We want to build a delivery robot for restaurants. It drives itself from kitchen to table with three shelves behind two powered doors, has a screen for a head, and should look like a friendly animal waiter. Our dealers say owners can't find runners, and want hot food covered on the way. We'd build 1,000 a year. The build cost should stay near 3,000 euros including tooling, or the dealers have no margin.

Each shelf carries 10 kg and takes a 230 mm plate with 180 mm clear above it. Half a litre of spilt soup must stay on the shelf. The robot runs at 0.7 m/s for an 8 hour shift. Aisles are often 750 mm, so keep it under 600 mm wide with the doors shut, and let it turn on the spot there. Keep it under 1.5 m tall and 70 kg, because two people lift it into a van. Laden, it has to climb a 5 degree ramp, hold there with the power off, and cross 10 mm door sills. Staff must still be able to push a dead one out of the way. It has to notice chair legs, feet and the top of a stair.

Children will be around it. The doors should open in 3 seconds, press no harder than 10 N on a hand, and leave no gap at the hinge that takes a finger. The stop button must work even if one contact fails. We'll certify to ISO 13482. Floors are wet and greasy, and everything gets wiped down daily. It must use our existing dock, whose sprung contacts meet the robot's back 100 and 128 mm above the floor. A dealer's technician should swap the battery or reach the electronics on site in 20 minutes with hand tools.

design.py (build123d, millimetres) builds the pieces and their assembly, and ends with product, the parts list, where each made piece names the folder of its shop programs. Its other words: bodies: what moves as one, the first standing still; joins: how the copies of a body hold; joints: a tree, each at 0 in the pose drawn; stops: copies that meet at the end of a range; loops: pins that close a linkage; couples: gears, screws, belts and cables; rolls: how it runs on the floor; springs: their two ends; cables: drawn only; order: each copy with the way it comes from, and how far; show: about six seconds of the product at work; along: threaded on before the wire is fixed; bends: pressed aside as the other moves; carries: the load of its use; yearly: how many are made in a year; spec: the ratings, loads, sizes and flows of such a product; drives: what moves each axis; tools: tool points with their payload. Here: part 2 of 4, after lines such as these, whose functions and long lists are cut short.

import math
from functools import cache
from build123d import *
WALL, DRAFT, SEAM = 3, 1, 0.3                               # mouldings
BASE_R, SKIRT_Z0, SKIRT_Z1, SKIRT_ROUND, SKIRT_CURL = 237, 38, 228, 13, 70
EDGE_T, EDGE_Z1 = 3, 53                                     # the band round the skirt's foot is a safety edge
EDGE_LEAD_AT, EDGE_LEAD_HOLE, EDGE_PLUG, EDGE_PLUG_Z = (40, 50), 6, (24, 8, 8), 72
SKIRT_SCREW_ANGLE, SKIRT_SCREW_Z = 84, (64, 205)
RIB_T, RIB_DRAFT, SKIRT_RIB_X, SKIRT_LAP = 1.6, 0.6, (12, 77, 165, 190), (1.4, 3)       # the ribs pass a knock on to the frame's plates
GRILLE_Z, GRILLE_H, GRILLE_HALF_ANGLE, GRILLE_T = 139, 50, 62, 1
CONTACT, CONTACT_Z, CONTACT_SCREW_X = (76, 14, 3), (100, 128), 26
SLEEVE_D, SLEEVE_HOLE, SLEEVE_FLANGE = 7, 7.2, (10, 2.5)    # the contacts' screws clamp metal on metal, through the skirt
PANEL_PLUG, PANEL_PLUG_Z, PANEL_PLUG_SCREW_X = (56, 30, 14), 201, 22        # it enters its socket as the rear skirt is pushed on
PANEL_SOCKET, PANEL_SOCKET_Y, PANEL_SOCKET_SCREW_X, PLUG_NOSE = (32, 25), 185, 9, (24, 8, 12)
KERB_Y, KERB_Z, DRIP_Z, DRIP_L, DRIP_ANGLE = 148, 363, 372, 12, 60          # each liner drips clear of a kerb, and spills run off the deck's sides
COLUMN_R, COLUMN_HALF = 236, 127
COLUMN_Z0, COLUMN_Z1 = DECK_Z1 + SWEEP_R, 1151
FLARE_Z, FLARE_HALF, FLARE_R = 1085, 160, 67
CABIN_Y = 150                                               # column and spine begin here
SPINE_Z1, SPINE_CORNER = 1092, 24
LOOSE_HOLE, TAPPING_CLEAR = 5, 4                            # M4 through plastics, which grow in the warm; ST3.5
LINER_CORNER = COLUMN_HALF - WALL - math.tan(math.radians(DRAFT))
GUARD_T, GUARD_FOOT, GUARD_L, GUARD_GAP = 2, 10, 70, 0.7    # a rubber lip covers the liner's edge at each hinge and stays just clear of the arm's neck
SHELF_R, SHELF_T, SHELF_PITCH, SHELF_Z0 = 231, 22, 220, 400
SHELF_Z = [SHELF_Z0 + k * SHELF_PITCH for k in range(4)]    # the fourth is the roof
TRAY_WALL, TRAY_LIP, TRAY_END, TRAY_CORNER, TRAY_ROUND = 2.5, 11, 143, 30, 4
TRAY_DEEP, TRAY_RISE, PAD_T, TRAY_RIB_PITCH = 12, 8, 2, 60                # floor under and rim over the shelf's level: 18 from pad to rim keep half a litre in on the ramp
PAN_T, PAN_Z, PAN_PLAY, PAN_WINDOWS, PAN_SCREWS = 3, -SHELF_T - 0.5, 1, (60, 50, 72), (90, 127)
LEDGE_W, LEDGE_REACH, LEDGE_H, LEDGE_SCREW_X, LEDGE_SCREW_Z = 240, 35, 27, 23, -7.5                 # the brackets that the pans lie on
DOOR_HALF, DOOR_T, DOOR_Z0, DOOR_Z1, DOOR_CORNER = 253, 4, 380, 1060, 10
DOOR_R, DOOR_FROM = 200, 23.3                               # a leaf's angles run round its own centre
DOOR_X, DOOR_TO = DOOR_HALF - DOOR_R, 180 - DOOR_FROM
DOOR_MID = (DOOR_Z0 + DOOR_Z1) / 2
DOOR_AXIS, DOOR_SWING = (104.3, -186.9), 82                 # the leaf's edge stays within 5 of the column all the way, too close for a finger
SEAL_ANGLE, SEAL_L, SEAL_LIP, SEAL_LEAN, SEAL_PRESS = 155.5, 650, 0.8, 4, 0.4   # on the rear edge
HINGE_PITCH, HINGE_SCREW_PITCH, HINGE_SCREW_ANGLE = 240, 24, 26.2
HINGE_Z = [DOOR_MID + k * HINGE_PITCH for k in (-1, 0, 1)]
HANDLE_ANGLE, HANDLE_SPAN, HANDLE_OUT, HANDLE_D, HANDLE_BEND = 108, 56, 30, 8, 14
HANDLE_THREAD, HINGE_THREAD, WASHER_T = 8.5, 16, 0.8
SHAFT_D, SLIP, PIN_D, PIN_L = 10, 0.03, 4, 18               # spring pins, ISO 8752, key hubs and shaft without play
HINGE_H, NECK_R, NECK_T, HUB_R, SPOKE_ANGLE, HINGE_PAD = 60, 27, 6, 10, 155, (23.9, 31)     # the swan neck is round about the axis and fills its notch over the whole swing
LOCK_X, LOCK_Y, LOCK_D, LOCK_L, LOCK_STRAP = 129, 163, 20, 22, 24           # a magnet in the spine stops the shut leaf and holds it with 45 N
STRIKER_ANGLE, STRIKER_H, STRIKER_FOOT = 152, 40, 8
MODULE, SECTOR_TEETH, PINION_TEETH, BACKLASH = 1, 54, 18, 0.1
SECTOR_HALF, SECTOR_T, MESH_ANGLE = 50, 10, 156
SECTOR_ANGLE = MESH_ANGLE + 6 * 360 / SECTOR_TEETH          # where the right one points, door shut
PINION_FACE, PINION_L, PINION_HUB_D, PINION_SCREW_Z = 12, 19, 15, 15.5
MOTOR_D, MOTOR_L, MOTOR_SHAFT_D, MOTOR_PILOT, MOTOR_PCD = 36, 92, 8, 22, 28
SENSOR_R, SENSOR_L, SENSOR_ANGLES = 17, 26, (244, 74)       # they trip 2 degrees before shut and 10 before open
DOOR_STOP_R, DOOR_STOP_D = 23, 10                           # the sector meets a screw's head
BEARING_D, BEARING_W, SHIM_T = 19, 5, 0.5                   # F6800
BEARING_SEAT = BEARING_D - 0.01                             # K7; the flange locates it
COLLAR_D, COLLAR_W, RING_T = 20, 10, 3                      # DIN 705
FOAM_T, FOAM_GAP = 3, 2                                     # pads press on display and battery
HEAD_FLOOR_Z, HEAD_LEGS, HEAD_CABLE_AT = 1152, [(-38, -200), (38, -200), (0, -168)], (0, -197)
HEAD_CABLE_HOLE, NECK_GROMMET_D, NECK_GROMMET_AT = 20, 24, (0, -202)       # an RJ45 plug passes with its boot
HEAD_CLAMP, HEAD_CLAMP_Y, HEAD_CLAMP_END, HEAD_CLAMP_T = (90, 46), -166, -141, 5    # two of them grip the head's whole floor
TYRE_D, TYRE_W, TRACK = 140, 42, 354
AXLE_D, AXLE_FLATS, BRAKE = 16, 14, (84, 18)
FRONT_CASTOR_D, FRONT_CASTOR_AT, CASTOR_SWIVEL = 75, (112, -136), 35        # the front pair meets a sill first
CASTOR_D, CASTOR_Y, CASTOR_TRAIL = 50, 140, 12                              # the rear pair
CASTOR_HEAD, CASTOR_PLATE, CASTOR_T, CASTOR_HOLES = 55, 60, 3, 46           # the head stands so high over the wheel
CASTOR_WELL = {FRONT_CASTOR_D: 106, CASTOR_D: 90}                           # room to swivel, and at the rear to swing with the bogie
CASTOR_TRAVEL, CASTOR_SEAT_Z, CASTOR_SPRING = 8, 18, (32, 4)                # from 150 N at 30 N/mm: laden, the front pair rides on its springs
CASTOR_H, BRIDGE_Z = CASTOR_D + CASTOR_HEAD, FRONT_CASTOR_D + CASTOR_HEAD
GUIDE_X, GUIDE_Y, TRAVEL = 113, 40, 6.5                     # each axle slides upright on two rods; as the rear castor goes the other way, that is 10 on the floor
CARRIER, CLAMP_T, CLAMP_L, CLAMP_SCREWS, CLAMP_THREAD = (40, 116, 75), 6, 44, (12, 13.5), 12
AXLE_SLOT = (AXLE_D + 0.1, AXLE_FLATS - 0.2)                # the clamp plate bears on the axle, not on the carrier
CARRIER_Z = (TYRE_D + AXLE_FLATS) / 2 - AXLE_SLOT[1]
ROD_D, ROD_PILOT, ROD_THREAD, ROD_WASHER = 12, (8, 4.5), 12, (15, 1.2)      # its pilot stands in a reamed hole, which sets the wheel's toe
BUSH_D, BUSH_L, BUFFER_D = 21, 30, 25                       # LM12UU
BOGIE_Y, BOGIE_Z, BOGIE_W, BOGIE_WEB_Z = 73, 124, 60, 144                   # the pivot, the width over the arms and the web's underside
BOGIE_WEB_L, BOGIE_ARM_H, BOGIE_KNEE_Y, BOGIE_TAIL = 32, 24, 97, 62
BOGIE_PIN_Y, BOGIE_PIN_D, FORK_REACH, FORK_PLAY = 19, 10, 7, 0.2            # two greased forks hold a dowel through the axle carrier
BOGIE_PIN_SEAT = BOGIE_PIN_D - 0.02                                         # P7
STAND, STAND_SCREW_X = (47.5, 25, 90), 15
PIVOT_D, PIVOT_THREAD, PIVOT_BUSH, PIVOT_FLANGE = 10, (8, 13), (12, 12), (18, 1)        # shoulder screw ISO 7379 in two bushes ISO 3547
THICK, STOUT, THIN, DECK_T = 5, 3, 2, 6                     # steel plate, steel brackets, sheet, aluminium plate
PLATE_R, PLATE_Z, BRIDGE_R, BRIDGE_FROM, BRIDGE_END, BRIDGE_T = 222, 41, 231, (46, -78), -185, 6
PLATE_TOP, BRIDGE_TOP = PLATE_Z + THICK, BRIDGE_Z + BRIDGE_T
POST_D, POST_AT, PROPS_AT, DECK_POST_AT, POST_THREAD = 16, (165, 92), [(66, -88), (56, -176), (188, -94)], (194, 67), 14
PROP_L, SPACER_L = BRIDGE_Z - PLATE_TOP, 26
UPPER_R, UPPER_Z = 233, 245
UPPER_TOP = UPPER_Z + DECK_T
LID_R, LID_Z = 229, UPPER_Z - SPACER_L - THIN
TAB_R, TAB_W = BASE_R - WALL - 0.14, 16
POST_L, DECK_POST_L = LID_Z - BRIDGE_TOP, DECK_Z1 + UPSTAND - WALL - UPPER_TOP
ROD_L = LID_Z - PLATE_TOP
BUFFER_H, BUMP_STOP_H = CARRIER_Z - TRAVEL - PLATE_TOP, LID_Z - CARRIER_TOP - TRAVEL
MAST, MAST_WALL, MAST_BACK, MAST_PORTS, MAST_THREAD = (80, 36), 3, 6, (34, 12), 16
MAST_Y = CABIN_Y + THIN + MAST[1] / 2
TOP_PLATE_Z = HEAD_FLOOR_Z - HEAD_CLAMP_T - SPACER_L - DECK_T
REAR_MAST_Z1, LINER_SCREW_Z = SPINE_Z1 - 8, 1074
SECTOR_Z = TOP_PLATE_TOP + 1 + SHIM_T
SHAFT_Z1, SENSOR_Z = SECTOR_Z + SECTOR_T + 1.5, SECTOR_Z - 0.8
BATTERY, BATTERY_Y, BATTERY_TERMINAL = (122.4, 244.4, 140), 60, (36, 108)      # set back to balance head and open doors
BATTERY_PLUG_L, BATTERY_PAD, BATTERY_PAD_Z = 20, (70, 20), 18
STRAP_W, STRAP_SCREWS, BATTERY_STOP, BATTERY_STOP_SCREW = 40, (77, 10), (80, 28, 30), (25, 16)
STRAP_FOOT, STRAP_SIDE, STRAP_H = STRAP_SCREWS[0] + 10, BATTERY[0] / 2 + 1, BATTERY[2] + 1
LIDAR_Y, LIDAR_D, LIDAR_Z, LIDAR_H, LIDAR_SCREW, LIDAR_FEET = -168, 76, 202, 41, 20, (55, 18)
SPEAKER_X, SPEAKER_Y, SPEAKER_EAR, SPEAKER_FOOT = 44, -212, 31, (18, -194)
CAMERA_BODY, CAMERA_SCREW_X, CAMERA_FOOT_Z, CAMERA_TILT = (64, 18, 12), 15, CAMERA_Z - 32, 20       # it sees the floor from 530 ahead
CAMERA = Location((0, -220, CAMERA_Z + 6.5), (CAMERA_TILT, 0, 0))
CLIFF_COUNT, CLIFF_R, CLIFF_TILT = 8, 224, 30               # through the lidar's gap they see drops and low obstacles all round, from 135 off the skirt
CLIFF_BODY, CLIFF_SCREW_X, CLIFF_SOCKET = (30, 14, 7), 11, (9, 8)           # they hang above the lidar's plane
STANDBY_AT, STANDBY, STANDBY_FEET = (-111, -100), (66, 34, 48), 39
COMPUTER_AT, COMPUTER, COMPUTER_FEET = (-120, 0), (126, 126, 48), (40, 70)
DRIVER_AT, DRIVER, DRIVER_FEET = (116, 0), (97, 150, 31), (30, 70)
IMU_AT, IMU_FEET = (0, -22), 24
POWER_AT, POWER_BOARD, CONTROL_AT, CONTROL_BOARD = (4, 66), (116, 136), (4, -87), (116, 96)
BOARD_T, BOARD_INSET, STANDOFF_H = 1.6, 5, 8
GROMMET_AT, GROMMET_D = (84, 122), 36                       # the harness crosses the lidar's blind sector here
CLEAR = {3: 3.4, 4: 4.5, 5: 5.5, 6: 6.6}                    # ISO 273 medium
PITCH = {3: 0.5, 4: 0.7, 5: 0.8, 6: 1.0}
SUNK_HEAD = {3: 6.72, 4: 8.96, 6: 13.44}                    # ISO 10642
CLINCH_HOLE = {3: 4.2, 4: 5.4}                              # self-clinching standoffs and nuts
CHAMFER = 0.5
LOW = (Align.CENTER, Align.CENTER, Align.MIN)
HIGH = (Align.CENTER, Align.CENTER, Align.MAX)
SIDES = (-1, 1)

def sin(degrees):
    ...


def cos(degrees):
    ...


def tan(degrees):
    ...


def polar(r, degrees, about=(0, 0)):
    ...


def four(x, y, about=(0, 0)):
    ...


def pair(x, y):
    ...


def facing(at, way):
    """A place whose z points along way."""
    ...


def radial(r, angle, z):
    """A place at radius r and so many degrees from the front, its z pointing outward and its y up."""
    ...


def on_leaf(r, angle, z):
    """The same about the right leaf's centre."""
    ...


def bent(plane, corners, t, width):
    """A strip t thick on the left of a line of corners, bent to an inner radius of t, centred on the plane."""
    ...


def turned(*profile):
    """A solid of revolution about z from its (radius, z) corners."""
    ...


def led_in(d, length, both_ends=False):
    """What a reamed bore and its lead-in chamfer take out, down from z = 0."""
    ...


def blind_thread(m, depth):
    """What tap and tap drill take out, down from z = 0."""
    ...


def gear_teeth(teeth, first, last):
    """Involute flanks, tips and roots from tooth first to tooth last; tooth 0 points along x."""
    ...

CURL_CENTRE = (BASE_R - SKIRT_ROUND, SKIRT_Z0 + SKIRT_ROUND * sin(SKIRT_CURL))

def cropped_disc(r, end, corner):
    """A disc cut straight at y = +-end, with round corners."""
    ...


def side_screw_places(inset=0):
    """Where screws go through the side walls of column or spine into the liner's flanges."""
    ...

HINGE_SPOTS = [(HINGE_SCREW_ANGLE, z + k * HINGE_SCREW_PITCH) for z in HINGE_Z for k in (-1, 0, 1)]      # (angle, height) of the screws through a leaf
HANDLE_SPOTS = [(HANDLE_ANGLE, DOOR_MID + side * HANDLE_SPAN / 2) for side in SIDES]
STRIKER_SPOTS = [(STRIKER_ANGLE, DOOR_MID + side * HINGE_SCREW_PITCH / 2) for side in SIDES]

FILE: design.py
DOOR_HOLES = HINGE_SPOTS + HANDLE_SPOTS + STRIKER_SPOTS


def make_door():
    """The right leaf; turned over, it is the left one."""
    with BuildPart() as p:
        with BuildSketch(Plane((DOOR_X, 0, DOOR_Z0))):
            Circle(DOOR_R)
            Circle(DOOR_R - DOOR_T, mode=Mode.SUBTRACT)
            Polygon((0, 0), *[polar(2 * DOOR_R, a - 90) for a in (DOOR_FROM, 90, DOOR_TO)], align=None, mode=Mode.INTERSECT)
        extrude(amount=DOOR_Z1 - DOOR_Z0)
        fillet(p.edges().filter_by(lambda e: abs(e.length - DOOR_T) < 0.01), DOOR_CORNER)
        with Locations([on_leaf(DOOR_R, angle, z) for angle, z in DOOR_HOLES]):
            Hole(LOOSE_HOLE / 2, 2 * DOOR_T)
    return p.part


def make_handle():
    high = HANDLE_OUT - HANDLE_D / 2
    feet = [(0, side * HANDLE_SPAN / 2, 0) for side in SIDES]
    with BuildPart() as p:
        with BuildLine(Plane.YZ):
            FilletPolyline((-HANDLE_SPAN / 2, 0), (-HANDLE_SPAN / 2, high), (HANDLE_SPAN / 2, high), (HANDLE_SPAN / 2, 0), radius=HANDLE_BEND)
        with BuildSketch():
            with Locations(feet[0]):
                Circle(HANDLE_D / 2)
        sweep()
        with Locations([facing(foot, (0, 0, -1)) for foot in feet]):
            add(blind_thread(4, HANDLE_THREAD), mode=Mode.SUBTRACT)
    return p.part


def seal_section():
    """A foot, and a lip that leans past the leaf's edge on to the spine's side, unbent; x along the leaf, y outward"""
    foot = on_leaf(DOOR_R, SEAL_ANGLE, 0).position
    wall = COLUMN_HALF - (foot.Y + 10 - CABIN_Y) * tan(DRAFT)
    reach = (wall - SEAL_PRESS - foot.X - SEAL_LEAN * sin(SEAL_ANGLE)) / cos(SEAL_ANGLE)
    return [(-4, 0), (4, 0), (reach, SEAL_LEAN), (reach - SEAL_LIP / 2, SEAL_LEAN + SEAL_LIP), (4, 1.2), (-4, 1.2)]


def make_door_seal():
    with BuildPart() as p:
        with BuildSketch():
            Polygon(*seal_section(), align=None)
        extrude(amount=SEAL_L / 2, both=True)
    return p.part


STRIKER_R = math.sqrt((DOOR_R - DOOR_T) ** 2 - STRIKER_FOOT ** 2)       # the flat foot is a chord of the leaf


def striker_threads():
    return [on_leaf(STRIKER_R, angle, z) for angle, z in STRIKER_SPOTS]


def make_striker():
    middle = polar(STRIKER_R, STRIKER_ANGLE - 90, (DOOR_X, 0))
    corner = polar((LOCK_X - middle[0]) / cos(STRIKER_ANGLE), STRIKER_ANGLE, middle)
    with BuildPart() as p:
        add(bent(Plane.XY.offset(DOOR_MID), [polar(-STRIKER_FOOT, STRIKER_ANGLE, middle), corner, (LOCK_X, LOCK_Y - LOCK_D / 2 - 1)], STOUT, STRIKER_H))
        fillet(p.edges().filter_by(Axis.X).group_by(Axis.Y)[0], 8)
        with Locations(striker_threads()):
            Hole(4 / 2, STOUT + 1)
    return p.part


def lock_screws():
    return [facing((side * (LOCK_X - LOCK_L - STOUT), LOCK_Y, DOOR_MID), (-side, 0, 0)) for side in SIDES]


def make_lock_bracket():
    x, front, back = LOCK_X - LOCK_L, LOCK_Y - LOCK_D / 2, MAST_Y + MAST[1] / 2 + STOUT
    with BuildPart() as p:
        add(bent(Plane.XY.offset(DOOR_MID), [(x, front), (x, back), (-x, back), (-x, front)], STOUT, LOCK_STRAP))
        with Locations(lock_screws()):
            Hole(CLEAR[4] / 2, 2 * STOUT)
        with Locations([facing((side * CAMERA_SCREW_X, back, DOOR_MID), (0, 1, 0)) for side in SIDES]):
            Hole(CLEAR[3] / 2, 2 * STOUT)
    return p.part


def hinge_section():
    """About the right door's axis, door shut: hub, spoke, swan neck and the pad that the leaf lies on"""
    middle = (DOOR_X - DOOR_AXIS[0], -DOOR_AXIS[1])
    pad = [polar(DOOR_R - DOOR_T, a - 90, middle) for a in (HINGE_PAD[0], HINGE_SCREW_ANGLE, HINGE_PAD[1])]
    outer, half = NECK_R + NECK_T, NECK_T / 2
    heel, knee = (polar(r, SPOKE_ANGLE + way * math.degrees(math.asin(half / r))) for r, way in ((outer, 1), (NECK_R, -1)))
    with BuildSketch() as s:
        with BuildLine():
            Polyline(heel, polar(half, SPOKE_ANGLE + 90), polar(half, SPOKE_ANGLE - 90), knee)
            ThreePointArc(knee, polar(NECK_R, 60), polar(NECK_R, 22))
            Line(polar(NECK_R, 22), pad[0])
            ThreePointArc(*pad)
            Polyline(pad[2], polar(DOOR_R - DOOR_T - NECK_T, HINGE_PAD[1] - 90, middle), polar(outer, 50))
            ThreePointArc(polar(outer, 50), (0, outer), heel)
        make_face()
        Circle(HUB_R)
        fillet(s.vertices().filter_by(lambda v: v.X < -1 and v.Y > 0), 2)
        Circle(SHAFT_D / 2 - 0.5, mode=Mode.SUBTRACT)
    return s.face()


def hinge_threads():
    return [Pos(-DOOR_AXIS[0], -DOOR_AXIS[1]) * on_leaf(DOOR_R - DOOR_T, HINGE_SCREW_ANGLE, k * HINGE_SCREW_PITCH) for k in (-1, 0, 1)]


HINGE_PIN = radial(HUB_R, SECTOR_ANGLE + 90, 0)
SECTOR_PIN = radial(HUB_R, 0, SECTOR_T / 2)


def make_hinge_arm():
    with BuildPart() as p:
        extrude(hinge_section(), amount=HINGE_H / 2, both=True)
        with Locations((0, 0, HINGE_H / 2)):
            add(led_in(SHAFT_D + SLIP, HINGE_H, True), mode=Mode.SUBTRACT)
        with Locations(hinge_threads()):
            Hole(4 / 2, HINGE_THREAD)
        with Locations(HINGE_PIN):
            Hole(PIN_D / 2, 2 * HUB_R + 1)
    return p.part


LINER_EDGE = LINER_CORNER - 2 * THIN - 0.5


def guard_section():
    """Its inside corner lies on the liner's edge, the foot along -x and the lip along -y"""
    lip = -DOOR_AXIS[1] - CABIN_Y - math.sqrt((NECK_R + NECK_T + GUARD_GAP) ** 2 - (LINER_EDGE - DOOR_AXIS[0]) ** 2)
    with BuildSketch() as s:
        Polygon((0, 0), (0, -lip), (GUARD_T, -lip), (GUARD_T, GUARD_T), (-GUARD_FOOT, GUARD_T), (-GUARD_FOOT, 0), align=None)
        fillet(s.vertices().sort_by_distance((GUARD_T, GUARD_T))[0], GUARD_T)
    return s.face()


def make_hinge_guard():
    with BuildPart() as p:
        extrude(guard_section(), amount=GUARD_L / 2, both=True)
    return p.part


def shaft_holes():
    return [radial(SHAFT_D / 2, 90, z) for z in HINGE_Z] + [radial(SHAFT_D / 2, 0, SECTOR_Z + SECTOR_T / 2)]


def make_door_shaft():
    with BuildPart() as p:
        with Locations((0, 0, UPPER_Z)):
            Cylinder(SHAFT_D / 2, SHAFT_Z1 - UPPER_Z, align=LOW, rotation=(0, 0, 45))
        chamfer(p.edges().filter_by(GeomType.CIRCLE), CHAMFER)
        with Locations(shaft_holes()):
            Hole(PIN_D / 2, SHAFT_D + 1)
    return p.part


def sector_blank(toothed=False):
    """The fan points along x"""
    tip = MODULE * (SECTOR_TEETH / 2 + 1)
    with BuildSketch() as s:
        if toothed:
            with BuildLine():
                add(gear_teeth(SECTOR_TEETH, 0, SECTOR_TEETH - 1))
            make_face()
        else:
            Circle(tip)
        Polygon((0, 0), polar(2 * tip, -SECTOR_HALF), polar(2 * tip, SECTOR_HALF), align=None, mode=Mode.INTERSECT)
        Circle(HUB_R)
    return s.face()


def make_door_sector():
    with BuildPart() as p:
        extrude(sector_blank(True), amount=SECTOR_T, dir=(0, 0, 1))
        with Locations(Rot(180, 0, 0)):
            add(led_in(SHAFT_D + SLIP, SECTOR_T), mode=Mode.SUBTRACT)
        with Locations(SECTOR_PIN):
            Hole(PIN_D / 2, 2 * HUB_R + 1)
    return p.part


def make_pinion():
    with BuildPart() as p:
        with BuildSketch():
            with BuildLine():
                add(gear_teeth(PINION_TEETH, 0, PINION_TEETH - 1))
            make_face()
        extrude(amount=PINION_FACE)
        Cylinder(PINION_HUB_D / 2, PINION_L, align=LOW, rotation=(0, 0, 180))
        with Locations(Rot(180, 0, 90)):
            add(led_in(MOTOR_SHAFT_D + SLIP, PINION_L), mode=Mode.SUBTRACT)
        with Locations(facing((PINION_HUB_D / 2, 0, PINION_SCREW_Z), (1, 0, 0))):
            Hole(3 / 2, PINION_HUB_D / 2)
    return p.part


def tray_outline(grow=0):
    """Cut straight at both ends, so that a tray comes out between column and spine"""
    return cropped_disc(SHELF_R + grow, TRAY_END + grow, TRAY_CORNER + grow)


@cache
def tray_body(inset=0):
    """A dish, the top of its rim at z = TRAY_RISE; with inset, the room under it."""
    with BuildPart() as p:
        with BuildSketch(Plane.XY.offset(-SHELF_T - inset)):
            add(tray_outline(-inset))
        extrude(amount=SHELF_T + TRAY_RISE, taper=2)
        with BuildSketch(Plane.XY.offset(-TRAY_DEEP - inset)):
            add(tray_outline(inset - TRAY_LIP))
        extrude(amount=TRAY_DEEP + TRAY_RISE + 1, taper=-6, mode=Mode.SUBTRACT)
        _, floor, rim = p.faces().filter_by(Plane.XY).sort_by(Axis.Z)
        fillet(floor.edges(), TRAY_ROUND + inset)
        if not inset:
            fillet(rim.edges(), 2)
    return p.part


@cache
def tray_room():
    """The room under a tray less the ribs that it stands on"""
    r, end, floor = SHELF_R - TRAY_LIP - 5, TRAY_END - TRAY_LIP - 5, -TRAY_DEEP - TRAY_WALL
    ribs = [(k * TRAY_RIB_PITCH, RIB_T - 0.2, 2 * min(end, math.sqrt(r ** 2 - (k * TRAY_RIB_PITCH) ** 2))) for k in range(-3, 4)] + [(0, 2 * r, RIB_T - 0.2)]
    with BuildPart() as p:
        add(tray_body(TRAY_WALL))
        for x, wide, long in ribs:
            with BuildSketch(Plane((x, 0, floor))):
                Rectangle(wide, long)
            extrude(amount=PAN_Z + PAN_T - floor, taper=DRAFT, mode=Mode.SUBTRACT)
    return p.part


def make_shelf_tray():
    """Its skirt drops over the pan's edge; it lifts out to be washed."""
    with BuildPart() as p:
        add(tray_body())
        add(tray_room(), mode=Mode.SUBTRACT)
    return p.part


def make_shelf_pad():
    with BuildPart() as p:
        extrude(tray_outline(-TRAY_LIP - TRAY_ROUND), amount=PAD_T)
    return p.part


def make_shelf_pan():
    """Its slots take up what the masts stand apart more or less; a driver reaches the deck lid's screws through the small holes"""
    with BuildPart() as p:
        with BuildSketch():
            add(tray_outline(-TRAY_WALL - PAN_PLAY))
            with Locations(four(*PAN_WINDOWS[:2])):
                Circle(PAN_WINDOWS[2] / 2, mode=Mode.SUBTRACT)
            with Locations(four(*DECK_POST_AT)):
                Circle(POST_D / 2, mode=Mode.SUBTRACT)
            with Locations(four(*PAN_SCREWS)):
                SlotCenterToCenter(2, CLEAR[4], rotation=90, mode=Mode.SUBTRACT)
        extrude(amount=PAN_T)
    return p.part


LEDGE_SCREWS = [facing((side * LEDGE_SCREW_X, PAN_T - CABIN_Y, LEDGE_SCREW_Z), (0, 1, 0)) for side in SIDES]
LEDGE_NUTS = [facing((x, y, PAN_Z - PAN_T), (0, 0, -1)) for x, y in four(*PAN_SCREWS)[:2]]


def make_shelf_bracket():
    """Drawn on the front liner, which it clamps to the mast"""
    low = PAN_Z - PAN_T
    with BuildPart() as p:
        add(bent(Plane.YZ, [(-CABIN_Y, low + LEDGE_H), (-CABIN_Y, low), (LEDGE_REACH - CABIN_Y, low)], PAN_T, LEDGE_W))
        fillet(p.edges().filter_by(Axis.Y).group_by(Axis.Z)[-1] + p.edges().filter_by(Axis.Z).group_by(Axis.Y)[-1], 8)
        with Locations(LEDGE_SCREWS):
            Hole(CLEAR[5] / 2, 2 * PAN_T)
        with Locations(LEDGE_NUTS):
            Hole(CLINCH_HOLE[4] / 2, 2 * PAN_T)
    return p.part



def skirt_tabs(plate_r, z, t, tip):
    """Four tabs bent from the rim of a plate whose underside is at z, to the height tip."""
    corners = [(plate_r - 10, z), (TAB_R, z), (TAB_R, tip)] if tip > z else [(TAB_R, tip), (TAB_R, z + t), (plate_r - 10, z + t)]
    return [Rot(0, 0, angle - 90) * bent(Plane.XZ, corners, t, TAB_W) for angle in SKIRT_ANGLES]


SKIRT_ANGLES = [half + side * SKIRT_SCREW_ANGLE for half in (0, 180) for side in SIDES]
ROD_SPOTS = [(side * GUIDE_X, way * GUIDE_Y) for side in SIDES for way in SIDES]
CASTOR_SPOTS = [(at, FRONT_CASTOR_D) for at in pair(*FRONT_CASTOR_AT)] + [(at, CASTOR_D) for at in pair(GUIDE_X, CASTOR_Y)]
FRONT_POSTS, REAR_POSTS = pair(POST_AT[0], -POST_AT[1]), pair(*POST_AT)
STAND_SPOTS = [(side * GUIDE_X + x, y) for side in SIDES for x, y in pair(STAND_SCREW_X, BOGIE_Y)]
PROP_SPOTS = [at for prop in PROPS_AT for at in pair(*prop)]
STRAP_SPOTS = four(*STRAP_SCREWS, (0, BATTERY_Y))
BATTERY_STOP_SPOTS = four(BATTERY_STOP_SCREW[0], (BATTERY[1] + FOAM_GAP) / 2 + BATTERY_STOP_SCREW[1], (0, BATTERY_Y - FOAM_GAP / 2))
SPEAKER_SPOTS = [(side * SPEAKER_FOOT[0], SPEAKER_FOOT[1]) for side in SIDES]
PLATE_THREADS = [(STRAP_SPOTS + BATTERY_STOP_SPOTS, 5), (SPEAKER_SPOTS, 4)]


def tab_holes(z):
    return [radial(TAB_R, angle, z) for angle in SKIRT_ANGLES]


def make_bottom_plate():
    with BuildPart() as p:
        with BuildSketch(Plane.XY.offset(PLATE_Z)) as s:
            Circle(PLATE_R)
            for (x, y), d in CASTOR_SPOTS:                                          # each castor comes out downward
                SlotCenterPoint((1.5 * x, 1.5 * y), (x, y), CASTOR_WELL[d], mode=Mode.SUBTRACT)
            fillet(s.vertices().filter_by(lambda v: abs(v.Y) > 1 and math.hypot(v.X, v.Y) > PLATE_R - 0.1), 6)
            for x, wide, long in ((TRACK / 2, TYRE_W + 12, TYRE_D + 4), (TRACK / 2 - 25, 40, BRAKE[0] + 6), (GUIDE_X + 10, CARRIER[0] + 26, CLAMP_L + 6)):
                with Locations((-x, 0), (x, 0)):                                    # and so does each wheel, with its brake and axle
                    RectangleRounded(wide, long, 5, mode=Mode.SUBTRACT)
            for spots, d in [(PROP_SPOTS + REAR_POSTS + STAND_SPOTS, CLEAR[6]), *PLATE_THREADS]:
                with Locations(spots):
                    Circle(d / 2, mode=Mode.SUBTRACT)
        extrude(amount=THICK)
        with Locations([(x, y, PLATE_TOP) for x, y in ROD_SPOTS]):
            add(led_in(ROD_PILOT[0], THICK), mode=Mode.SUBTRACT)
        add(skirt_tabs(PLATE_R, PLATE_Z, THICK, SKIRT_SCREW_Z[0] + 8))
        with Locations(tab_holes(SKIRT_SCREW_Z[0])):
            Hole(4 / 2, THICK + 1)
    return p.part


def castor_screws(at):
    return four(CASTOR_HOLES / 2, CASTOR_HOLES / 2, at)


def make_castor_bridge():
    """Over the front right castor; turned over, it is the left one."""
    with BuildPart() as p:
        with BuildSketch() as s:
            Circle(BRIDGE_R)
            with Locations(BRIDGE_FROM):
                Rectangle(BRIDGE_R, BRIDGE_FROM[1] - BRIDGE_END, align=(Align.MIN, Align.MAX), mode=Mode.INTERSECT)
            fillet(s.vertices(), 6)
            with Locations([FRONT_POSTS[1], *PROPS_AT]):
                Circle(CLEAR[6] / 2, mode=Mode.SUBTRACT)
            with Locations(castor_screws(FRONT_CASTOR_AT)):
                Circle(6 / 2, mode=Mode.SUBTRACT)
        extrude(amount=BRIDGE_T / 2, both=True)
    return p.part


BOGIE_THREADS = [Pos(x, y, CASTOR_H + THICK) for x, y in castor_screws((0, CASTOR_Y))]
BOGIE_EYES = [facing((side * BOGIE_W / 2, BOGIE_Y, BOGIE_Z), (side, 0, 0)) for side in SIDES]


def make_bogie_lever():
    """Its two arms reach forward beside the axle carrier, and its tail carries the rear castor."""
    half, low, top = BOGIE_W / 2, BOGIE_Z - BOGIE_ARM_H / 2, BOGIE_WEB_Z + THICK
    with BuildPart() as p:
        with BuildSketch(Plane.YZ.offset(-half), Plane.YZ.offset(half - THICK)):
            with Locations((BOGIE_PIN_Y - FORK_REACH, BOGIE_Z)):
                RectangleRounded(BOGIE_Y - BOGIE_PIN_Y + FORK_REACH, BOGIE_ARM_H, 5, align=(Align.MIN, Align.CENTER))
                SlotCenterToCenter(2 * (FORK_REACH + 2), BOGIE_PIN_D + FORK_PLAY, mode=Mode.SUBTRACT)
        extrude(amount=THICK)
        add(bent(Plane.XZ.offset(-BOGIE_Y), [(half, low), (half, top), (-half, top), (-half, low)], THICK, BOGIE_WEB_L))
        add(bent(Plane.YZ, [(BOGIE_Y, BOGIE_WEB_Z), (BOGIE_KNEE_Y, BOGIE_WEB_Z), (BOGIE_KNEE_Y, CASTOR_H), (CASTOR_Y, CASTOR_H)], THICK, BOGIE_W - 4 * THICK))
        with BuildSketch(Plane((0, CASTOR_Y, CASTOR_H))):
            RectangleRounded(BOGIE_TAIL, BOGIE_TAIL, 9)
        extrude(amount=THICK)
        with Locations(BOGIE_THREADS):
            Hole(6 / 2, THICK + 1)
        with Locations(BOGIE_EYES):
            add(led_in(PIVOT_D, THICK), mode=Mode.SUBTRACT)
    return p.part


STAND_MOUTHS = [facing((side * STAND[0] / 2, 0, BOGIE_Z - PLATE_TOP), (side, 0, 0)) for side in SIDES]
STAND_THREADS = [facing((x, y, 0), (0, 0, -1)) for x, y in pair(STAND_SCREW_X, 0)]


def make_bogie_stand():
    with BuildPart() as p:
        Box(*STAND, align=LOW)
        with Locations(STAND_MOUTHS[1]):
            add(led_in(PIVOT_BUSH[0], STAND[0], True), mode=Mode.SUBTRACT)
        with Locations(STAND_THREADS):
            add(blind_thread(6, POST_THREAD), mode=Mode.SUBTRACT)
    return p.part


def make_spacer():
    with BuildPart() as p:
        Cylinder(POST_D / 2, SPACER_L, align=LOW)
        chamfer(p.edges().filter_by(GeomType.CIRCLE), CHAMFER)
        Hole(CLEAR[6] / 2)
    return p.part


def pillar(d, length, thread):
    """A round bar tapped M6 at both ends."""
    with BuildPart() as p:
        Cylinder(d / 2, length, align=LOW)
        chamfer(p.edges().filter_by(GeomType.CIRCLE), CHAMFER)
        with Locations(Pos(0, 0, length), Rot(180, 0, 0)):
            add(blind_thread(6, thread), mode=Mode.SUBTRACT)
    return p.part


def make_post():
    return pillar(POST_D, POST_L, POST_THREAD)


def make_rear_post():
    return pillar(POST_D, ROD_L, POST_THREAD)


def make_deck_post():
    return pillar(POST_D, DECK_POST_L, POST_THREAD)


def make_bridge_post():
    return pillar(POST_D, PROP_L, POST_THREAD)


def make_guide_rod():
    """Its shoulder is z = 0."""
    r, (pilot, deep) = ROD_D / 2, ROD_PILOT
    foot = (pilot - SLIP) / 2
    with BuildPart() as p:
        add(turned((0, -deep), (foot - CHAMFER, -deep), (foot, CHAMFER - deep), (foot, 0), (r, 0), (r, ROD_L - CHAMFER), (r - CHAMFER, ROD_L), (0, ROD_L)))
        with Locations(Pos(0, 0, ROD_L), facing((0, 0, -deep), (0, 0, -1))):
            add(blind_thread(5, ROD_THREAD), mode=Mode.SUBTRACT)
    return p.part


BUSH_SEATS = [facing((0, side * GUIDE_Y, z), (0, 0, way)) for z, way in ((0, -1), (CARRIER[2], 1)) for side in SIDES]
PIN_MOUTHS = [facing((side * CARRIER[0] / 2, BOGIE_PIN_Y, BOGIE_Z - CARRIER_Z), (side, 0, 0)) for side in SIDES]


def make_axle_carrier():
    """Its underside is z = 0; the axle lies along x."""
    with BuildPart() as p:
        Box(*CARRIER, align=LOW)
        Box(2 * CARRIER[0], *AXLE_SLOT, align=LOW, mode=Mode.SUBTRACT)      # keys the hub motor's axle by its flats
        with Locations([facing((x, y, 0), (0, 0, -1)) for x, y in four(*CLAMP_SCREWS)]):
            add(blind_thread(5, CLAMP_THREAD), mode=Mode.SUBTRACT)
        with Locations(BUSH_SEATS[2:]):                                     # one bore for each pair of bushings, which are bonded in flush
            add(led_in(BUSH_D + SLIP, CARRIER[2], True), mode=Mode.SUBTRACT)
        with Locations(PIN_MOUTHS[1]):
            add(led_in(BOGIE_PIN_SEAT, CARRIER[0], True), mode=Mode.SUBTRACT)
    return p.part


def make_axle_clamp():
    with BuildPart() as p:
        with BuildSketch():
            RectangleRounded(CARRIER[0], CLAMP_L, 4)
            with Locations(four(*CLAMP_SCREWS)):
                Circle(CLEAR[5] / 2, mode=Mode.SUBTRACT)
        extrude(amount=CLAMP_T)
    return p.part


def ring(outer, inner, high):
    with BuildPart() as p:
        Cylinder(outer / 2, high, align=LOW)
        Hole(inner / 2)
    return p.part


BUFFER_BORE = 0.97 * ROD_D      # it grips the rod


def make_buffer():
    return ring(BUFFER_D, BUFFER_BORE, BUFFER_H)


def make_bump_stop():
    return ring(BUFFER_D, BUFFER_BORE, BUMP_STOP_H)

def make_battery_stop():
    """It faces the battery at y = 0; slots let the rear one press the pack on to the front one's pad."""
    wide, foot, high = BATTERY_STOP
    with BuildPart() as p:
        add(bent(Plane.YZ, [(0, high), (0, 0), (foot, 0)], STOUT, wide))
        with BuildSketch():
            with Locations([(side * BATTERY_STOP_SCREW[0], BATTERY_STOP_SCREW[1]) for side in SIDES]):
                SlotCenterToCenter(3, CLEAR[5], rotation=90)
        extrude(amount=STOUT, mode=Mode.SUBTRACT)
    return p.part


def make_battery_pad():
    with BuildPart() as p:
        with BuildSketch():
            RectangleRounded(*BATTERY_PAD, 4)
        extrude(amount=FOAM_T)
    return p.part


def make_battery_strap():
    """It stands clear of the battery, and stays when that slides out to the rear."""
    foot, side, top = STRAP_FOOT, STRAP_SIDE, STRAP_H
    with BuildPart() as p:
        add(bent(Plane.XZ, [(-foot, 0), (-side, 0), (-side, top), (side, top), (side, 0), (foot, 0)], THIN, STRAP_W))
        with Locations(four(*STRAP_SCREWS)):
            Hole(CLEAR[5] / 2, 2 * THIN)
    return p.part


def speaker_threads():
    return [facing((side * SPEAKER_X, SPEAKER_Y, GRILLE_Z + up * SPEAKER_EAR), (0, 1, 0)) for side in SIDES for up in SIDES]


def make_speaker_bracket():
    front = SPEAKER_Y - STOUT
    with BuildPart() as p:
        add(bent(Plane.YZ, [(front, GRILLE_Z), (front, PLATE_TOP), (SPEAKER_FOOT[1] + 10, PLATE_TOP)], STOUT, 2 * SPEAKER_FOOT[0] + 24))
        with BuildSketch(Plane.XZ.offset(-SPEAKER_Y)):
            with Locations((0, GRILLE_Z)):
                RectangleRounded(2 * SPEAKER_X + 60, 2 * SPEAKER_EAR + 14, 6)
        extrude(amount=STOUT)
        with Locations([facing((side * SPEAKER_X, SPEAKER_Y, GRILLE_Z), (0, 1, 0)) for side in SIDES]):
            Hole(23, 2 * STOUT)
        with Locations(speaker_threads()):
            Hole(3 / 2, 2 * STOUT)
        with Locations([(x, y, PLATE_TOP) for x, y in SPEAKER_SPOTS]):
            Hole(CLEAR[4] / 2, 2 * STOUT)
    return p.part


def grommet_spots():
    return [(side * GROMMET_AT[0], GROMMET_AT[1]) for side in SIDES]


PANEL_SOCKET_SPOTS = [(side * PANEL_SOCKET_SCREW_X, PANEL_SOCKET_Y) for side in SIDES]


def make_base_lid():
    with BuildPart() as p:
        with BuildSketch(Plane.XY.offset(LID_Z)):
            Circle(LID_R)
            with Locations((0, LIDAR_Y)):
                Circle(LIDAR_D / 2 + 2, mode=Mode.SUBTRACT)
            with Locations(four(*LIDAR_FEET, (0, LIDAR_Y)) + PANEL_SOCKET_SPOTS):
                Circle(CLEAR[4] / 2, mode=Mode.SUBTRACT)
            with Locations(ROD_SPOTS):
                Circle(CLEAR[5] / 2, mode=Mode.SUBTRACT)
            with Locations(four(*POST_AT)):
                Circle(CLEAR[6] / 2, mode=Mode.SUBTRACT)
            with Locations(grommet_spots()):
                Circle(GROMMET_D / 2, mode=Mode.SUBTRACT)
        extrude(amount=THIN)
        add(skirt_tabs(LID_R, LID_Z, THIN, SKIRT_SCREW_Z[1] - 8))
        with Locations(tab_holes(SKIRT_SCREW_Z[1])):
            Hole(CLINCH_HOLE[4] / 2, THIN + 1)
    return p.part


def make_lidar_bracket():
    foot, side = LIDAR_FEET[0] + 9, LIDAR_D / 2 + 3
    with BuildPart() as p:
        add(bent(Plane.XZ, [(foot, LID_Z), (side, LID_Z), (side, LIDAR_Z), (-side, LIDAR_Z), (-side, LID_Z), (-foot, LID_Z)], THIN, 56))
        with Locations([(x, y, LIDAR_Z) for x, y in four(LIDAR_SCREW, LIDAR_SCREW)]):
            Hole(CLEAR[3] / 2, 2 * THIN)
        with Locations([(x, y, LID_Z) for x, y in four(*LIDAR_FEET)]):
            Hole(CLINCH_HOLE[4] / 2, 2 * THIN)
    return p.part


# ================================================================ Upper frame

def board_holes(size, about=(0, 0)):
    return four(size[0] / 2 - BOARD_INSET, size[1] / 2 - BOARD_INSET, about)


DOOR_AXES = [(side * DOOR_AXIS[0], DOOR_AXIS[1]) for side in SIDES]
MAST_SCREWS = four(*MAST_PORTS, (0, -MAST_Y)) + four(*MAST_PORTS, (0, MAST_Y))
BOX_SCREWS = four(*COMPUTER_FEET, COMPUTER_AT) + four(*DRIVER_FEET, DRIVER_AT)
IMU_SCREWS = [(IMU_AT[0] + side * IMU_FEET, IMU_AT[1]) for side in SIDES]
STANDBY_SCREWS = [(STANDBY_AT[0] + side * STANDBY_FEET, STANDBY_AT[1]) for side in SIDES]
CLIFF_ANGLES = [side * (k + 0.5) * 360 / CLIFF_COUNT for side in SIDES for k in range(CLIFF_COUNT // 2)]      # each side from front to rear
CLIFFS = [Rot(0, 0, angle) * Pos(0, -CLIFF_R) for angle in CLIFF_ANGLES]
CLIFF_SCREWS = [tuple((cliff * Pos(side * CLIFF_SCREW_X, 0)).position)[:2] for cliff in CLIFFS for side in SIDES]
STANDOFFS = board_holes(POWER_BOARD, POWER_AT) + board_holes(CONTROL_BOARD, CONTROL_AT)


def make_upper_plate():
    with BuildPart() as p:
        with BuildSketch():
            Circle(UPPER_R)
            with Locations(four(*POST_AT)):
                Circle(CLEAR[6] / 2, mode=Mode.SUBTRACT)
            with Locations(grommet_spots()):
                Circle(GROMMET_D / 2, mode=Mode.SUBTRACT)
            with Locations(four(125, 165)[2:] + four(140, 135)[:2]):                # cooling air
                Circle(12, mode=Mode.SUBTRACT)
            with Locations(BOX_SCREWS):
                Circle(4 / 2, mode=Mode.SUBTRACT)
            with Locations(IMU_SCREWS + STANDBY_SCREWS + STANDOFFS):
                Circle(3 / 2, mode=Mode.SUBTRACT)
            with Locations(CLIFFS):
                Circle(CLIFF_SOCKET[0] / 2 + SEAM, mode=Mode.SUBTRACT)
            with Locations(CLIFF_SCREWS):
                Circle(CLEAR[3] / 2, mode=Mode.SUBTRACT)
        extrude(amount=DECK_T)
        with Locations([(x, y, DECK_T) for x, y in DOOR_AXES]):
            add(led_in(BEARING_SEAT, DECK_T), mode=Mode.SUBTRACT)
        with Locations([facing((x, y, 0), (0, 0, -1)) for x, y in MAST_SCREWS + four(*DECK_POST_AT)]):
            CounterSinkHole(CLEAR[6] / 2, SUNK_HEAD[6] / 2, counter_sink_angle=90)
    return p.part


def mast_section():
    """The extrusion, with four screw ports; its thick wall faces the cabin at +y."""
    x, y = MAST[0] / 2 - MAST_WALL, MAST[1] / 2
    bx, by = MAST_PORTS[0] - 5.5, MAST_PORTS[1] - 5.5
    right = [(bx, MAST_WALL - y), (bx, -by), (x, -by), (x, by), (bx, by), (bx, y - MAST_BACK)]
    with BuildSketch() as s:
        RectangleRounded(*MAST, 2)
        with BuildSketch(mode=Mode.SUBTRACT) as void:
            Polygon(*right, *[(-u, v) for u, v in right[::-1]], align=None)
            fillet(void.vertices(), 1.5)
        with Locations(four(*MAST_PORTS)):
            Circle((6 - PITCH[6]) / 2, mode=Mode.SUBTRACT)
    return s.face()


def mast_threads(front):
    """(place, thread, wall) of the cross holes."""
    heights = [z + LEDGE_SCREW_Z for z in SHELF_Z] + [LINER_SCREW_Z]
    holes = [(facing((x, MAST[1] / 2, z), (0, 1, 0)), 5, MAST_BACK) for z in heights for x in (-LEDGE_SCREW_X, LEDGE_SCREW_X)]
    return holes + [(facing((side * CAMERA_SCREW_X, -MAST[1] / 2, CAMERA_FOOT_Z if front else DOOR_MID), (0, -1, 0)), 3, MAST_WALL) for side in SIDES]


def mast_ports(front):
    ends = [(UPPER_TOP, -1)] + [(TOP_PLATE_Z, 1)] * front
    return [facing((x, y, z), (0, 0, way)) for z, way in ends for x, y in four(*MAST_PORTS)]


def mast(front):
    with BuildPart() as p:
        with BuildSketch(Plane.XY.offset(UPPER_TOP)):
            add(mast_section())
        extrude(amount=(TOP_PLATE_Z if front else REAR_MAST_Z1) - UPPER_TOP)
        with Locations(mast_ports(front)):
            Hole(6 / 2, MAST_THREAD)
        for place, m, wall in mast_threads(front):
            with Locations(place):
                Hole(m / 2, wall + 1)
    return p.part


def make_front_mast():
    return mast(True)


def make_rear_mast():
    return mast(False)


def make_liner():
    """Drawn in the front column; its flanges lie against the shell's side walls, between the hinge arms."""
    bottom, top, depth = DRIP_Z + 5, SPINE_Z1 - WALL - 1, 28
    ends = [SHELF_Z0, *[z + side * (HINGE_H / 2 + 6) for z in HINGE_Z for side in SIDES], DOOR_Z1]
    corner, tip, wide = LINER_CORNER, LINER_CORNER - depth * tan(DRAFT), 2 * LINER_EDGE
    with BuildPart() as p:
        with BuildSketch(Plane.XZ.offset(CABIN_Y)) as s:
            with Locations((0, (bottom + top) / 2)):
                Rectangle(wide, top - bottom)
            fillet(s.vertices().group_by(Axis.Y)[-1], SPINE_CORNER - 2 * WALL)
        extrude(amount=THIN)
        add(bent(Plane.YZ, [polar(DRIP_L, DRIP_ANGLE - 90, (-CABIN_Y, DRIP_Z)), (-CABIN_Y, DRIP_Z), (-CABIN_Y, bottom)], THIN, wide))
        for z0, z1 in zip(ends[::2], ends[1::2]):
            add(bent(Plane.XY.offset((z0 + z1) / 2), [(tip, -CABIN_Y - depth), (corner, -CABIN_Y), (-corner, -CABIN_Y), (-tip, -CABIN_Y - depth)], THIN, z1 - z0))
        with Locations([Pos(0, -MAST_Y) * place for place, _, _ in mast_threads(False)[:-2]]):
            Hole(CLEAR[5] / 2, 2 * THIN)
        with Locations(side_screw_places(WALL)):
            Hole(CLINCH_HOLE[4] / 2, 2 * THIN)
    return p.part


def make_neck_plate():
    """Closes the column's flare from behind."""
    low = DOOR_Z1 + 3
    tip = (FLARE_HALF, FLARE_Z + math.sqrt(FLARE_R ** 2 - (COLUMN_HALF + FLARE_R - FLARE_HALF) ** 2))
    with BuildPart() as p:
        with BuildSketch(Plane.XZ.offset(CABIN_Y - THIN)):
            with BuildLine():
                Polyline((0, low), (COLUMN_HALF, low), (COLUMN_HALF, FLARE_Z))
                TangentArc((COLUMN_HALF, FLARE_Z), tip, tangent=(0, 1))
                Polyline(tip, (FLARE_HALF, COLUMN_Z1), (0, COLUMN_Z1))
                mirror(about=Plane.YZ)
            make_face()
            with Locations((0, HEAD_FLOOR_Z)):
                Rectangle(2 * HEAD_CLAMP[0], 2 * HEAD_CLAMP_T + 2, mode=Mode.SUBTRACT)
            with Locations((-LEDGE_SCREW_X, LINER_SCREW_Z), (LEDGE_SCREW_X, LINER_SCREW_Z)):
                Circle(CLEAR[5] / 2, mode=Mode.SUBTRACT)
        extrude(amount=THIN)
    return p.part


def near_door_axis(side, r, angle):
    x, y = polar(r, angle, DOOR_AXIS)
    return side * x, y


MOTOR_AT = [near_door_axis(side, MODULE * (SECTOR_TEETH + PINION_TEETH) / 2, MESH_ANGLE) for side in SIDES]
MOTOR_SCREWS = [polar(MOTOR_PCD / 2, 45 + 90 * k, at) for at in MOTOR_AT for k in range(4)]
SENSORS = [near_door_axis(side, SENSOR_R, angle) for side in SIDES for angle in SENSOR_ANGLES]
DOOR_STOPS = [near_door_axis(side, DOOR_STOP_R, SECTOR_ANGLE - SECTOR_HALF - DOOR_SWING - math.degrees(math.asin(DOOR_STOP_D / 2 / DOOR_STOP_R))) for side in SIDES]


def make_top_plate():
    with BuildPart() as p:
        with BuildSketch() as s:
            Circle(COLUMN_R - WALL - 2)
            with Locations((0, -CABIN_Y - 1 - 50)):
                Rectangle(2 * COLUMN_HALF, 100, mode=Mode.INTERSECT)
            fillet(s.vertices(), 5)
            with Locations(MAST_SCREWS[:4]):
                Circle(CLEAR[6] / 2, mode=Mode.SUBTRACT)
            with Locations(HEAD_LEGS + DOOR_STOPS):
                Circle(6 / 2, mode=Mode.SUBTRACT)
            with Locations(SENSORS):
                Circle(5 / 2, mode=Mode.SUBTRACT)
            with Locations(NECK_GROMMET_AT):
                Circle(NECK_GROMMET_D / 2, mode=Mode.SUBTRACT)
        extrude(amount=DECK_T)
        with Locations([(x, y, DECK_T) for x, y in DOOR_AXES]):
            add(led_in(BEARING_SEAT, DECK_T), mode=Mode.SUBTRACT)
        with Locations([facing((x, y, 0), (0, 0, -1)) for x, y in MOTOR_AT]):
            add(led_in(MOTOR_PILOT + SLIP, DECK_T), mode=Mode.SUBTRACT)
        with Locations([(x, y, DECK_T) for x, y in MOTOR_SCREWS]):
            CounterSinkHole(CLEAR[3] / 2, SUNK_HEAD[3] / 2, counter_sink_angle=90)
    return p.part


def camera_screws(under=0):
    return [CAMERA * facing((side * CAMERA_SCREW_X, 0, -CAMERA_BODY[2] / 2 - under), (0, 0, -1)) for side in SIDES]


def make_camera_bracket():
    back, (_, y, z) = -MAST_Y - MAST[1] / 2, camera_screws()[0].position
    corners = [(back, CAMERA_FOOT_Z - 9), (back, z + (back - y) * tan(CAMERA_TILT)), polar(-7, CAMERA_TILT, (y, z))]
    with BuildPart() as p:
        add(bent(Plane.YZ, corners, THIN, 2 * CAMERA_SCREW_X + 20))
        with Locations([facing((side * CAMERA_SCREW_X, back, CAMERA_FOOT_Z), (0, -1, 0)) for side in SIDES] + camera_screws()):
            Hole(CLEAR[3] / 2, 2 * THIN)
    return p.part


def make_contact():
    with BuildPart() as p:
        with BuildSketch():
            SlotOverall(*CONTACT[:2])
        extrude(amount=CONTACT[2])
        with Locations([(side * CONTACT_SCREW_X, 0, CONTACT[2]) for side in SIDES]):
            CounterSinkHole(CLEAR[3] / 2, SUNK_HEAD[3] / 2, counter_sink_angle=90)
    return p.part


def make_contact_sleeve():
    """Its flange lies on the skirt's inside at z = 0, and its end bears on the contact."""
    (flange, thick), bore = SLEEVE_FLANGE, CLEAR[3] / 2
    return turned((bore, -thick), (flange / 2, -thick), (flange / 2, 0), (SLEEVE_D / 2, 0), (SLEEVE_D / 2, WALL - CHAMFER), (SLEEVE_D / 2 - CHAMFER, WALL), (bore, WALL))


def board(size):
    with BuildPart() as p:
        with BuildSketch():
            RectangleRounded(*size, 3)
            with Locations(board_holes(size)):
                Circle(1.6, mode=Mode.SUBTRACT)
        extrude(amount=BOARD_T)
    return p.part


def make_power_board():
    return board(POWER_BOARD)


def make_control_board():
    return board(CONTROL_BOARD)



def make_hub_stator():
    """Hollow axle with flats, the brake's housing, two 6004 bearings and the wound stack; z points away from the robot."""
    end, seat, brake = GUIDE_X - CARRIER[0] / 2 - TRACK / 2, GUIDE_X + CARRIER[0] / 2 - TRACK / 2, -24
    with BuildPart() as p:
        add(turned((4.5, end), (AXLE_D / 2, end), (AXLE_D / 2, seat), (10, seat), (10, brake - BRAKE[1]), (BRAKE[0] / 2, brake - BRAKE[1]), (BRAKE[0] / 2, brake), (10, brake),
                   (10, -20), (21, -20), (21, -10), (45.5, -10), (45.5, 10), (21, 10), (21, 20), (0, 20), (0, end + 12), (4.5, end + 12)))
        with Locations([(side * (AXLE_FLATS / 2 + 2), 0, end) for side in SIDES]):
            Box(4, AXLE_D, CARRIER[0], align=LOW, mode=Mode.SUBTRACT)
    return p.part


def make_hub_rotor():
    """Magnet ring and two side covers."""
    return turned((10.5, -23), (46, -23), (54, -19), (54, 19), (46, 23), (0, 23), (0, 20.3), (21.04, 20.3), (21.04, 13), (46, 13),
                  (46, -13), (21.04, -13), (21.04, -20.3), (10.5, -20.3))


def make_tyre():
    with BuildPart() as p:
        Cylinder(TYRE_D / 2, TYRE_W)
        fillet(p.edges().filter_by(GeomType.CIRCLE), 14)
        Hole(54)
        with Locations((0, 0, -7), (0, 0, 5)):
            add(ring(TYRE_D + 2, TYRE_D - 4, 2), mode=Mode.SUBTRACT)
    return p.part


PLUNGER_W, PLUNGER_HEAD_Z = 12, 38


def make_castor_plate():
    """Plate and guide sleeve; in a castor's plate, plunger and fork, z = 0 is the top of its wheel."""
    with BuildPart() as p:
        with BuildSketch(Plane.XY.offset(CASTOR_HEAD)):
            RectangleRounded(CASTOR_PLATE, CASTOR_PLATE, 6)
            with Locations(four(CASTOR_HOLES / 2, CASTOR_HOLES / 2)):
                Circle(CLEAR[6] / 2, mode=Mode.SUBTRACT)
        extrude(amount=-CASTOR_T)
        low, top = CASTOR_SEAT_Z + CASTOR_TRAVEL, CASTOR_HEAD - CASTOR_T
        add(turned((0, low), (11, low), (11, top), (9, top), (9, PLUNGER_HEAD_Z), (0, PLUNGER_HEAD_Z)))
        Box(PLUNGER_W + 0.1, PLUNGER_W + 0.1, PLUNGER_HEAD_Z, align=LOW, mode=Mode.SUBTRACT)
    return p.part


def make_castor_plunger():
    """King pin, ball race, and the square stem that slides in the sleeve."""
    with BuildPart() as p:
        add(turned((0, 3), (8, 3), (8, 5.95), (5, 5.95), (5, 12), (21, 12), (21, CASTOR_SEAT_Z), (0, CASTOR_SEAT_Z)))
        with Locations((0, 0, PLUNGER_HEAD_Z)):
            Box(PLUNGER_W, PLUNGER_W, PLUNGER_HEAD_Z - CASTOR_SEAT_Z, align=HIGH)
            Cylinder(8.95, 4, align=LOW)
    return p.part


def make_castor_spring():
    return ring(CASTOR_SPRING[0], CASTOR_SPRING[0] - 2 * CASTOR_SPRING[1], CASTOR_HEAD - CASTOR_T - CASTOR_SEAT_Z)


def make_castor_fork(d):
    axle = (CASTOR_TRAIL, -d / 2)
    with BuildPart() as p:
        with BuildSketch(Plane.YZ) as s:
            Polygon((-14, 8), (axle[0] - 5, axle[1] - 7), (axle[0] + 8, axle[1] - 7), (axle[0] + 8, axle[1] + 8), (14, 8), align=None)
            fillet(s.vertices().group_by(Axis.Y)[0], 5)
        extrude(amount=13, both=True)
        with Locations((0, 0, 6)):
            Box(21, 2 * d, d, align=HIGH, mode=Mode.SUBTRACT)
            Cylinder(20, 5.97, align=LOW)
            Hole(5.04, 10)
        with Locations(facing((0, *axle), (1, 0, 0))):
            Cylinder(3, 31)
    return p.part


def make_castor_wheel(d):
    with BuildPart() as p:
        Cylinder(d / 2, 20.6)
        fillet(p.edges().filter_by(GeomType.CIRCLE), 7)
        Hole(3.04)
    return p.part


def make_bogie_pin():
    with BuildPart() as p:
        Cylinder(BOGIE_PIN_D / 2, BOGIE_W, align=LOW)
        chamfer(p.edges().filter_by(GeomType.CIRCLE), CHAMFER)
    return p.part


def make_pivot_bush():
    """Its flange lies on z = 0."""
    (d, length), (flange, thick), bore = PIVOT_BUSH, PIVOT_FLANGE, (PIVOT_D + SLIP) / 2
    r, end = (d + SLIP) / 2, thick - length
    return turned((bore, end), (r - 0.3, end), (r, end + CHAMFER), (r, 0), (flange / 2, 0), (flange / 2, thick), (bore, thick))


def make_pivot_screw():
    """Its head lies on z = 0."""
    (m, length), r = PIVOT_THREAD, (PIVOT_D - SLIP) / 2
    end = -BOGIE_W - length
    with BuildPart() as p:
        add(turned((0, end), (m / 2 - 1, end), (m / 2, end + 1), (m / 2, -BOGIE_W), (r - 0.3, -BOGIE_W), (r, 0.3 - BOGIE_W), (r, 0), (8, 0), (8, 6.5), (7.5, 7), (0, 7)))
        with BuildSketch(Plane.XY.offset(7)):
            RegularPolygon(5 / 2, 6, major_radius=False)
        extrude(amount=-4, mode=Mode.SUBTRACT)
    return p.part


def make_safety_edge():
    """A switch ribbon in a rubber sheath, as it lies on the foot of the front skirt."""
    r, z = BASE_R + EDGE_T, CURL_CENTRE[1]
    with BuildPart() as p:
        with BuildSketch(Plane.XZ):
            with BuildLine():
                inner, outer = [CenterArc(CURL_CENTRE, SKIRT_ROUND, -SKIRT_CURL, SKIRT_CURL), CenterArc(CURL_CENTRE, SKIRT_ROUND + EDGE_T, -SKIRT_CURL, SKIRT_CURL)]
                Line(inner @ 0, outer @ 0)
                Polyline((BASE_R, z), (BASE_R, EDGE_Z1), (r - 1, EDGE_Z1), (r, EDGE_Z1 - 1), (r, z))
            make_face()
        revolve(axis=Axis.Z, revolution_arc=-180)
        split(bisect_by=Plane.XZ.offset(SEAM))
    return p.part


def make_edge_plug():
    """Both halves, joined; the sticky back of its holder is z = 0."""
    with BuildPart() as p:
        Box(*EDGE_PLUG, align=LOW)
        chamfer(p.faces().sort_by(Axis.Z)[-1].edges(), 1)
    return p.part


def make_cliff_sensor():
    """It hangs under z = 0 and looks down along -y; its socket stands up through the plate."""
    wide, deep, high = CLIFF_BODY
    with BuildPart() as p:
        with BuildSketch(Plane.YZ):
            Polygon((-deep / 2, 0), (high * tan(CLIFF_TILT) - deep / 2, -high), (deep / 2, -high), (deep / 2, 0), align=None)
        extrude(amount=wide / 2, both=True)
        Cylinder(CLIFF_SOCKET[0] / 2, CLIFF_SOCKET[1], align=LOW)
        chamfer(p.faces().sort_by(Axis.Z)[-1].edges(), CHAMFER)
        with Locations(pair(CLIFF_SCREW_X, 0)):
            Hole(3 / 2, 5)
    return p.part


def make_standby_pack():
    with BuildPart() as p:
        Box(*STANDBY, align=LOW)
        fillet(p.edges().filter_by(Axis.Z), 5)
        with BuildSketch():
            SlotOverall(2 * STANDBY_FEET + 10, 14)
            with Locations(pair(STANDBY_FEET, 0)):
                Circle(CLEAR[3] / 2, mode=Mode.SUBTRACT)
        extrude(amount=2)
    return p.part


def make_bush():
    """Its outer end is z = 0."""
    bore, r = (ROD_D + SLIP) / 2, BUSH_D / 2
    return turned((bore, -BUSH_L), (r - 0.4, -BUSH_L), (r, 0.4 - BUSH_L), (r, 0), (bore, 0))


def make_spring_pin():
    """As it sits in its hole, sunk under the hub's face at z = 0."""
    r, top = PIN_D / 2 + 0.03, PIN_L / 2 - HUB_R
    return turned((1.2, top - PIN_L), (r - 0.3, top - PIN_L), (r, top - PIN_L + 0.75), (r, top - 0.75), (r - 0.3, top), (1.2, top))


def make_lock_magnet():
    """Its back is z = 0, and its pole face lies below."""
    with BuildPart() as p:
        Cylinder(LOCK_D / 2, LOCK_L, align=HIGH)
        Hole(4 / 2, 7)
    return p.part


def make_bearing_outer():
    """The flange lies on z = 0."""
    return turned((6.5, 1.3 - BEARING_W), (7.2, 1.3 - BEARING_W), (7.2, 1 - BEARING_W), (BEARING_D / 2 - 0.3, 1 - BEARING_W), (BEARING_D / 2, 1.3 - BEARING_W), (BEARING_D / 2, 0), (10.5, 0), (10.5, 1),
                  (7.2, 1), (7.2, 0.7), (6.5, 0.7), (6.5, -0.5), (5.9, -1.5), (6.5, -2.5))


def make_bearing_inner():
    return turned((SHAFT_D / 2, 1 - BEARING_W), (6.45, 1 - BEARING_W), (6.45, -2.5), (5.85, -1.5), (6.45, -0.5), (6.45, 1), (SHAFT_D / 2, 1))


def make_shim(t):
    return ring(13, SHAFT_D, t)


COLLAR_THREAD = facing((0, -COLLAR_D / 2, COLLAR_W / 2), (0, -1, 0))


def make_collar():
    with BuildPart() as p:
        add(ring(COLLAR_D, SHAFT_D, COLLAR_W))
        with Locations(COLLAR_THREAD):
            Hole(5 / 2, COLLAR_D / 2)
    return p.part


def make_door_motor():
    """Gearbox, motor and encoder hang under the face at z = 0."""
    with BuildPart() as p:
        add(turned((0, -MOTOR_L), (15, -MOTOR_L), (15, -80), (17, -80), (17, -42), (MOTOR_D / 2, -42), (MOTOR_D / 2, 0), (MOTOR_PILOT / 2, 0), (MOTOR_PILOT / 2, 2),
                   (4.04, 2), (4.04, -8), (7.04, -8), (7.04, -12.1), (0, -12.1)))
        with PolarLocations(MOTOR_PCD / 2, 4, 45):
            Hole(3 / 2, 6)
    return p.part


def make_motor_shaft():
    with BuildPart() as p:
        add(turned((0, -12.05), (7, -12.05), (7, -8.05), (MOTOR_SHAFT_D / 2, -8.05), (MOTOR_SHAFT_D / 2, 24.5), (3.5, 25), (0, 25)))
        with Locations((MOTOR_SHAFT_D / 2, 0, 10)):
            Box(2, MOTOR_SHAFT_D, 20, align=LOW, mode=Mode.SUBTRACT)
    return p.part


def make_door_sensor():
    """The sensing face is at z = 0."""
    with BuildPart() as p:
        Cylinder(5 / 2, SENSOR_L, align=HIGH)
        with BuildSketch(Plane.XY.offset(TOP_PLATE_Z - SENSOR_Z)):
            RegularPolygon(3.5, 6, major_radius=False)
        extrude(amount=-2.5)
    return p.part


BATTERY_SOCKET = Plane((BATTERY_TERMINAL[0] + 12, BATTERY_TERMINAL[1], BATTERY[2] + 6), x_dir=(0, 1, 0), z_dir=(1, 0, 0)).location
BATTERY_NOSE, BATTERY_POLES = (18, 8, 10), 5


def make_battery():
    with BuildPart() as p:
        Box(*BATTERY, align=LOW)
        fillet(p.edges(), 4)
        with Locations((*BATTERY_TERMINAL, BATTERY[2])):
            Box(24, 22, 12, align=LOW)
        with Locations(BATTERY_SOCKET):
            Box(*BATTERY_NOSE, align=HIGH, mode=Mode.SUBTRACT)
        with BuildSketch(Plane((0, BATTERY[1] / 2, 88))):           # its pull handle
            RectangleRounded(100, 56, 12)
            RectangleRounded(84, 40, 4, mode=Mode.SUBTRACT)
        extrude(amount=12)
    return p.part


def make_battery_plug():
    """Its leads run through to the contacts in its nose, which the socket grips."""
    wide, high, deep = BATTERY_NOSE
    with BuildPart() as p:
        Box(wide, high + SLIP, deep, align=HIGH)
        Box(wide + 3, high + 2, BATTERY_PLUG_L, align=LOW)
        with GridLocations(BATTERY_POLES, 0, 3, 1):
            Hole(2.1)
    return p.part


def make_panel_plug():
    """Its back lies on the panel at z = 0, and its nose points down."""
    wide, deep, high = PANEL_PLUG
    with BuildPart() as p:
        Box(wide, high, deep, align=HIGH)
        with Locations((0, 0, -deep)):
            Box(*PLUG_NOSE, align=HIGH)
        chamfer(p.faces().sort_by(Axis.Z)[0].edges(), 2)
        with Locations([(side * PANEL_PLUG_SCREW_X, 0) for side in SIDES]):
            Hole(3 / 2, 7)
    return p.part
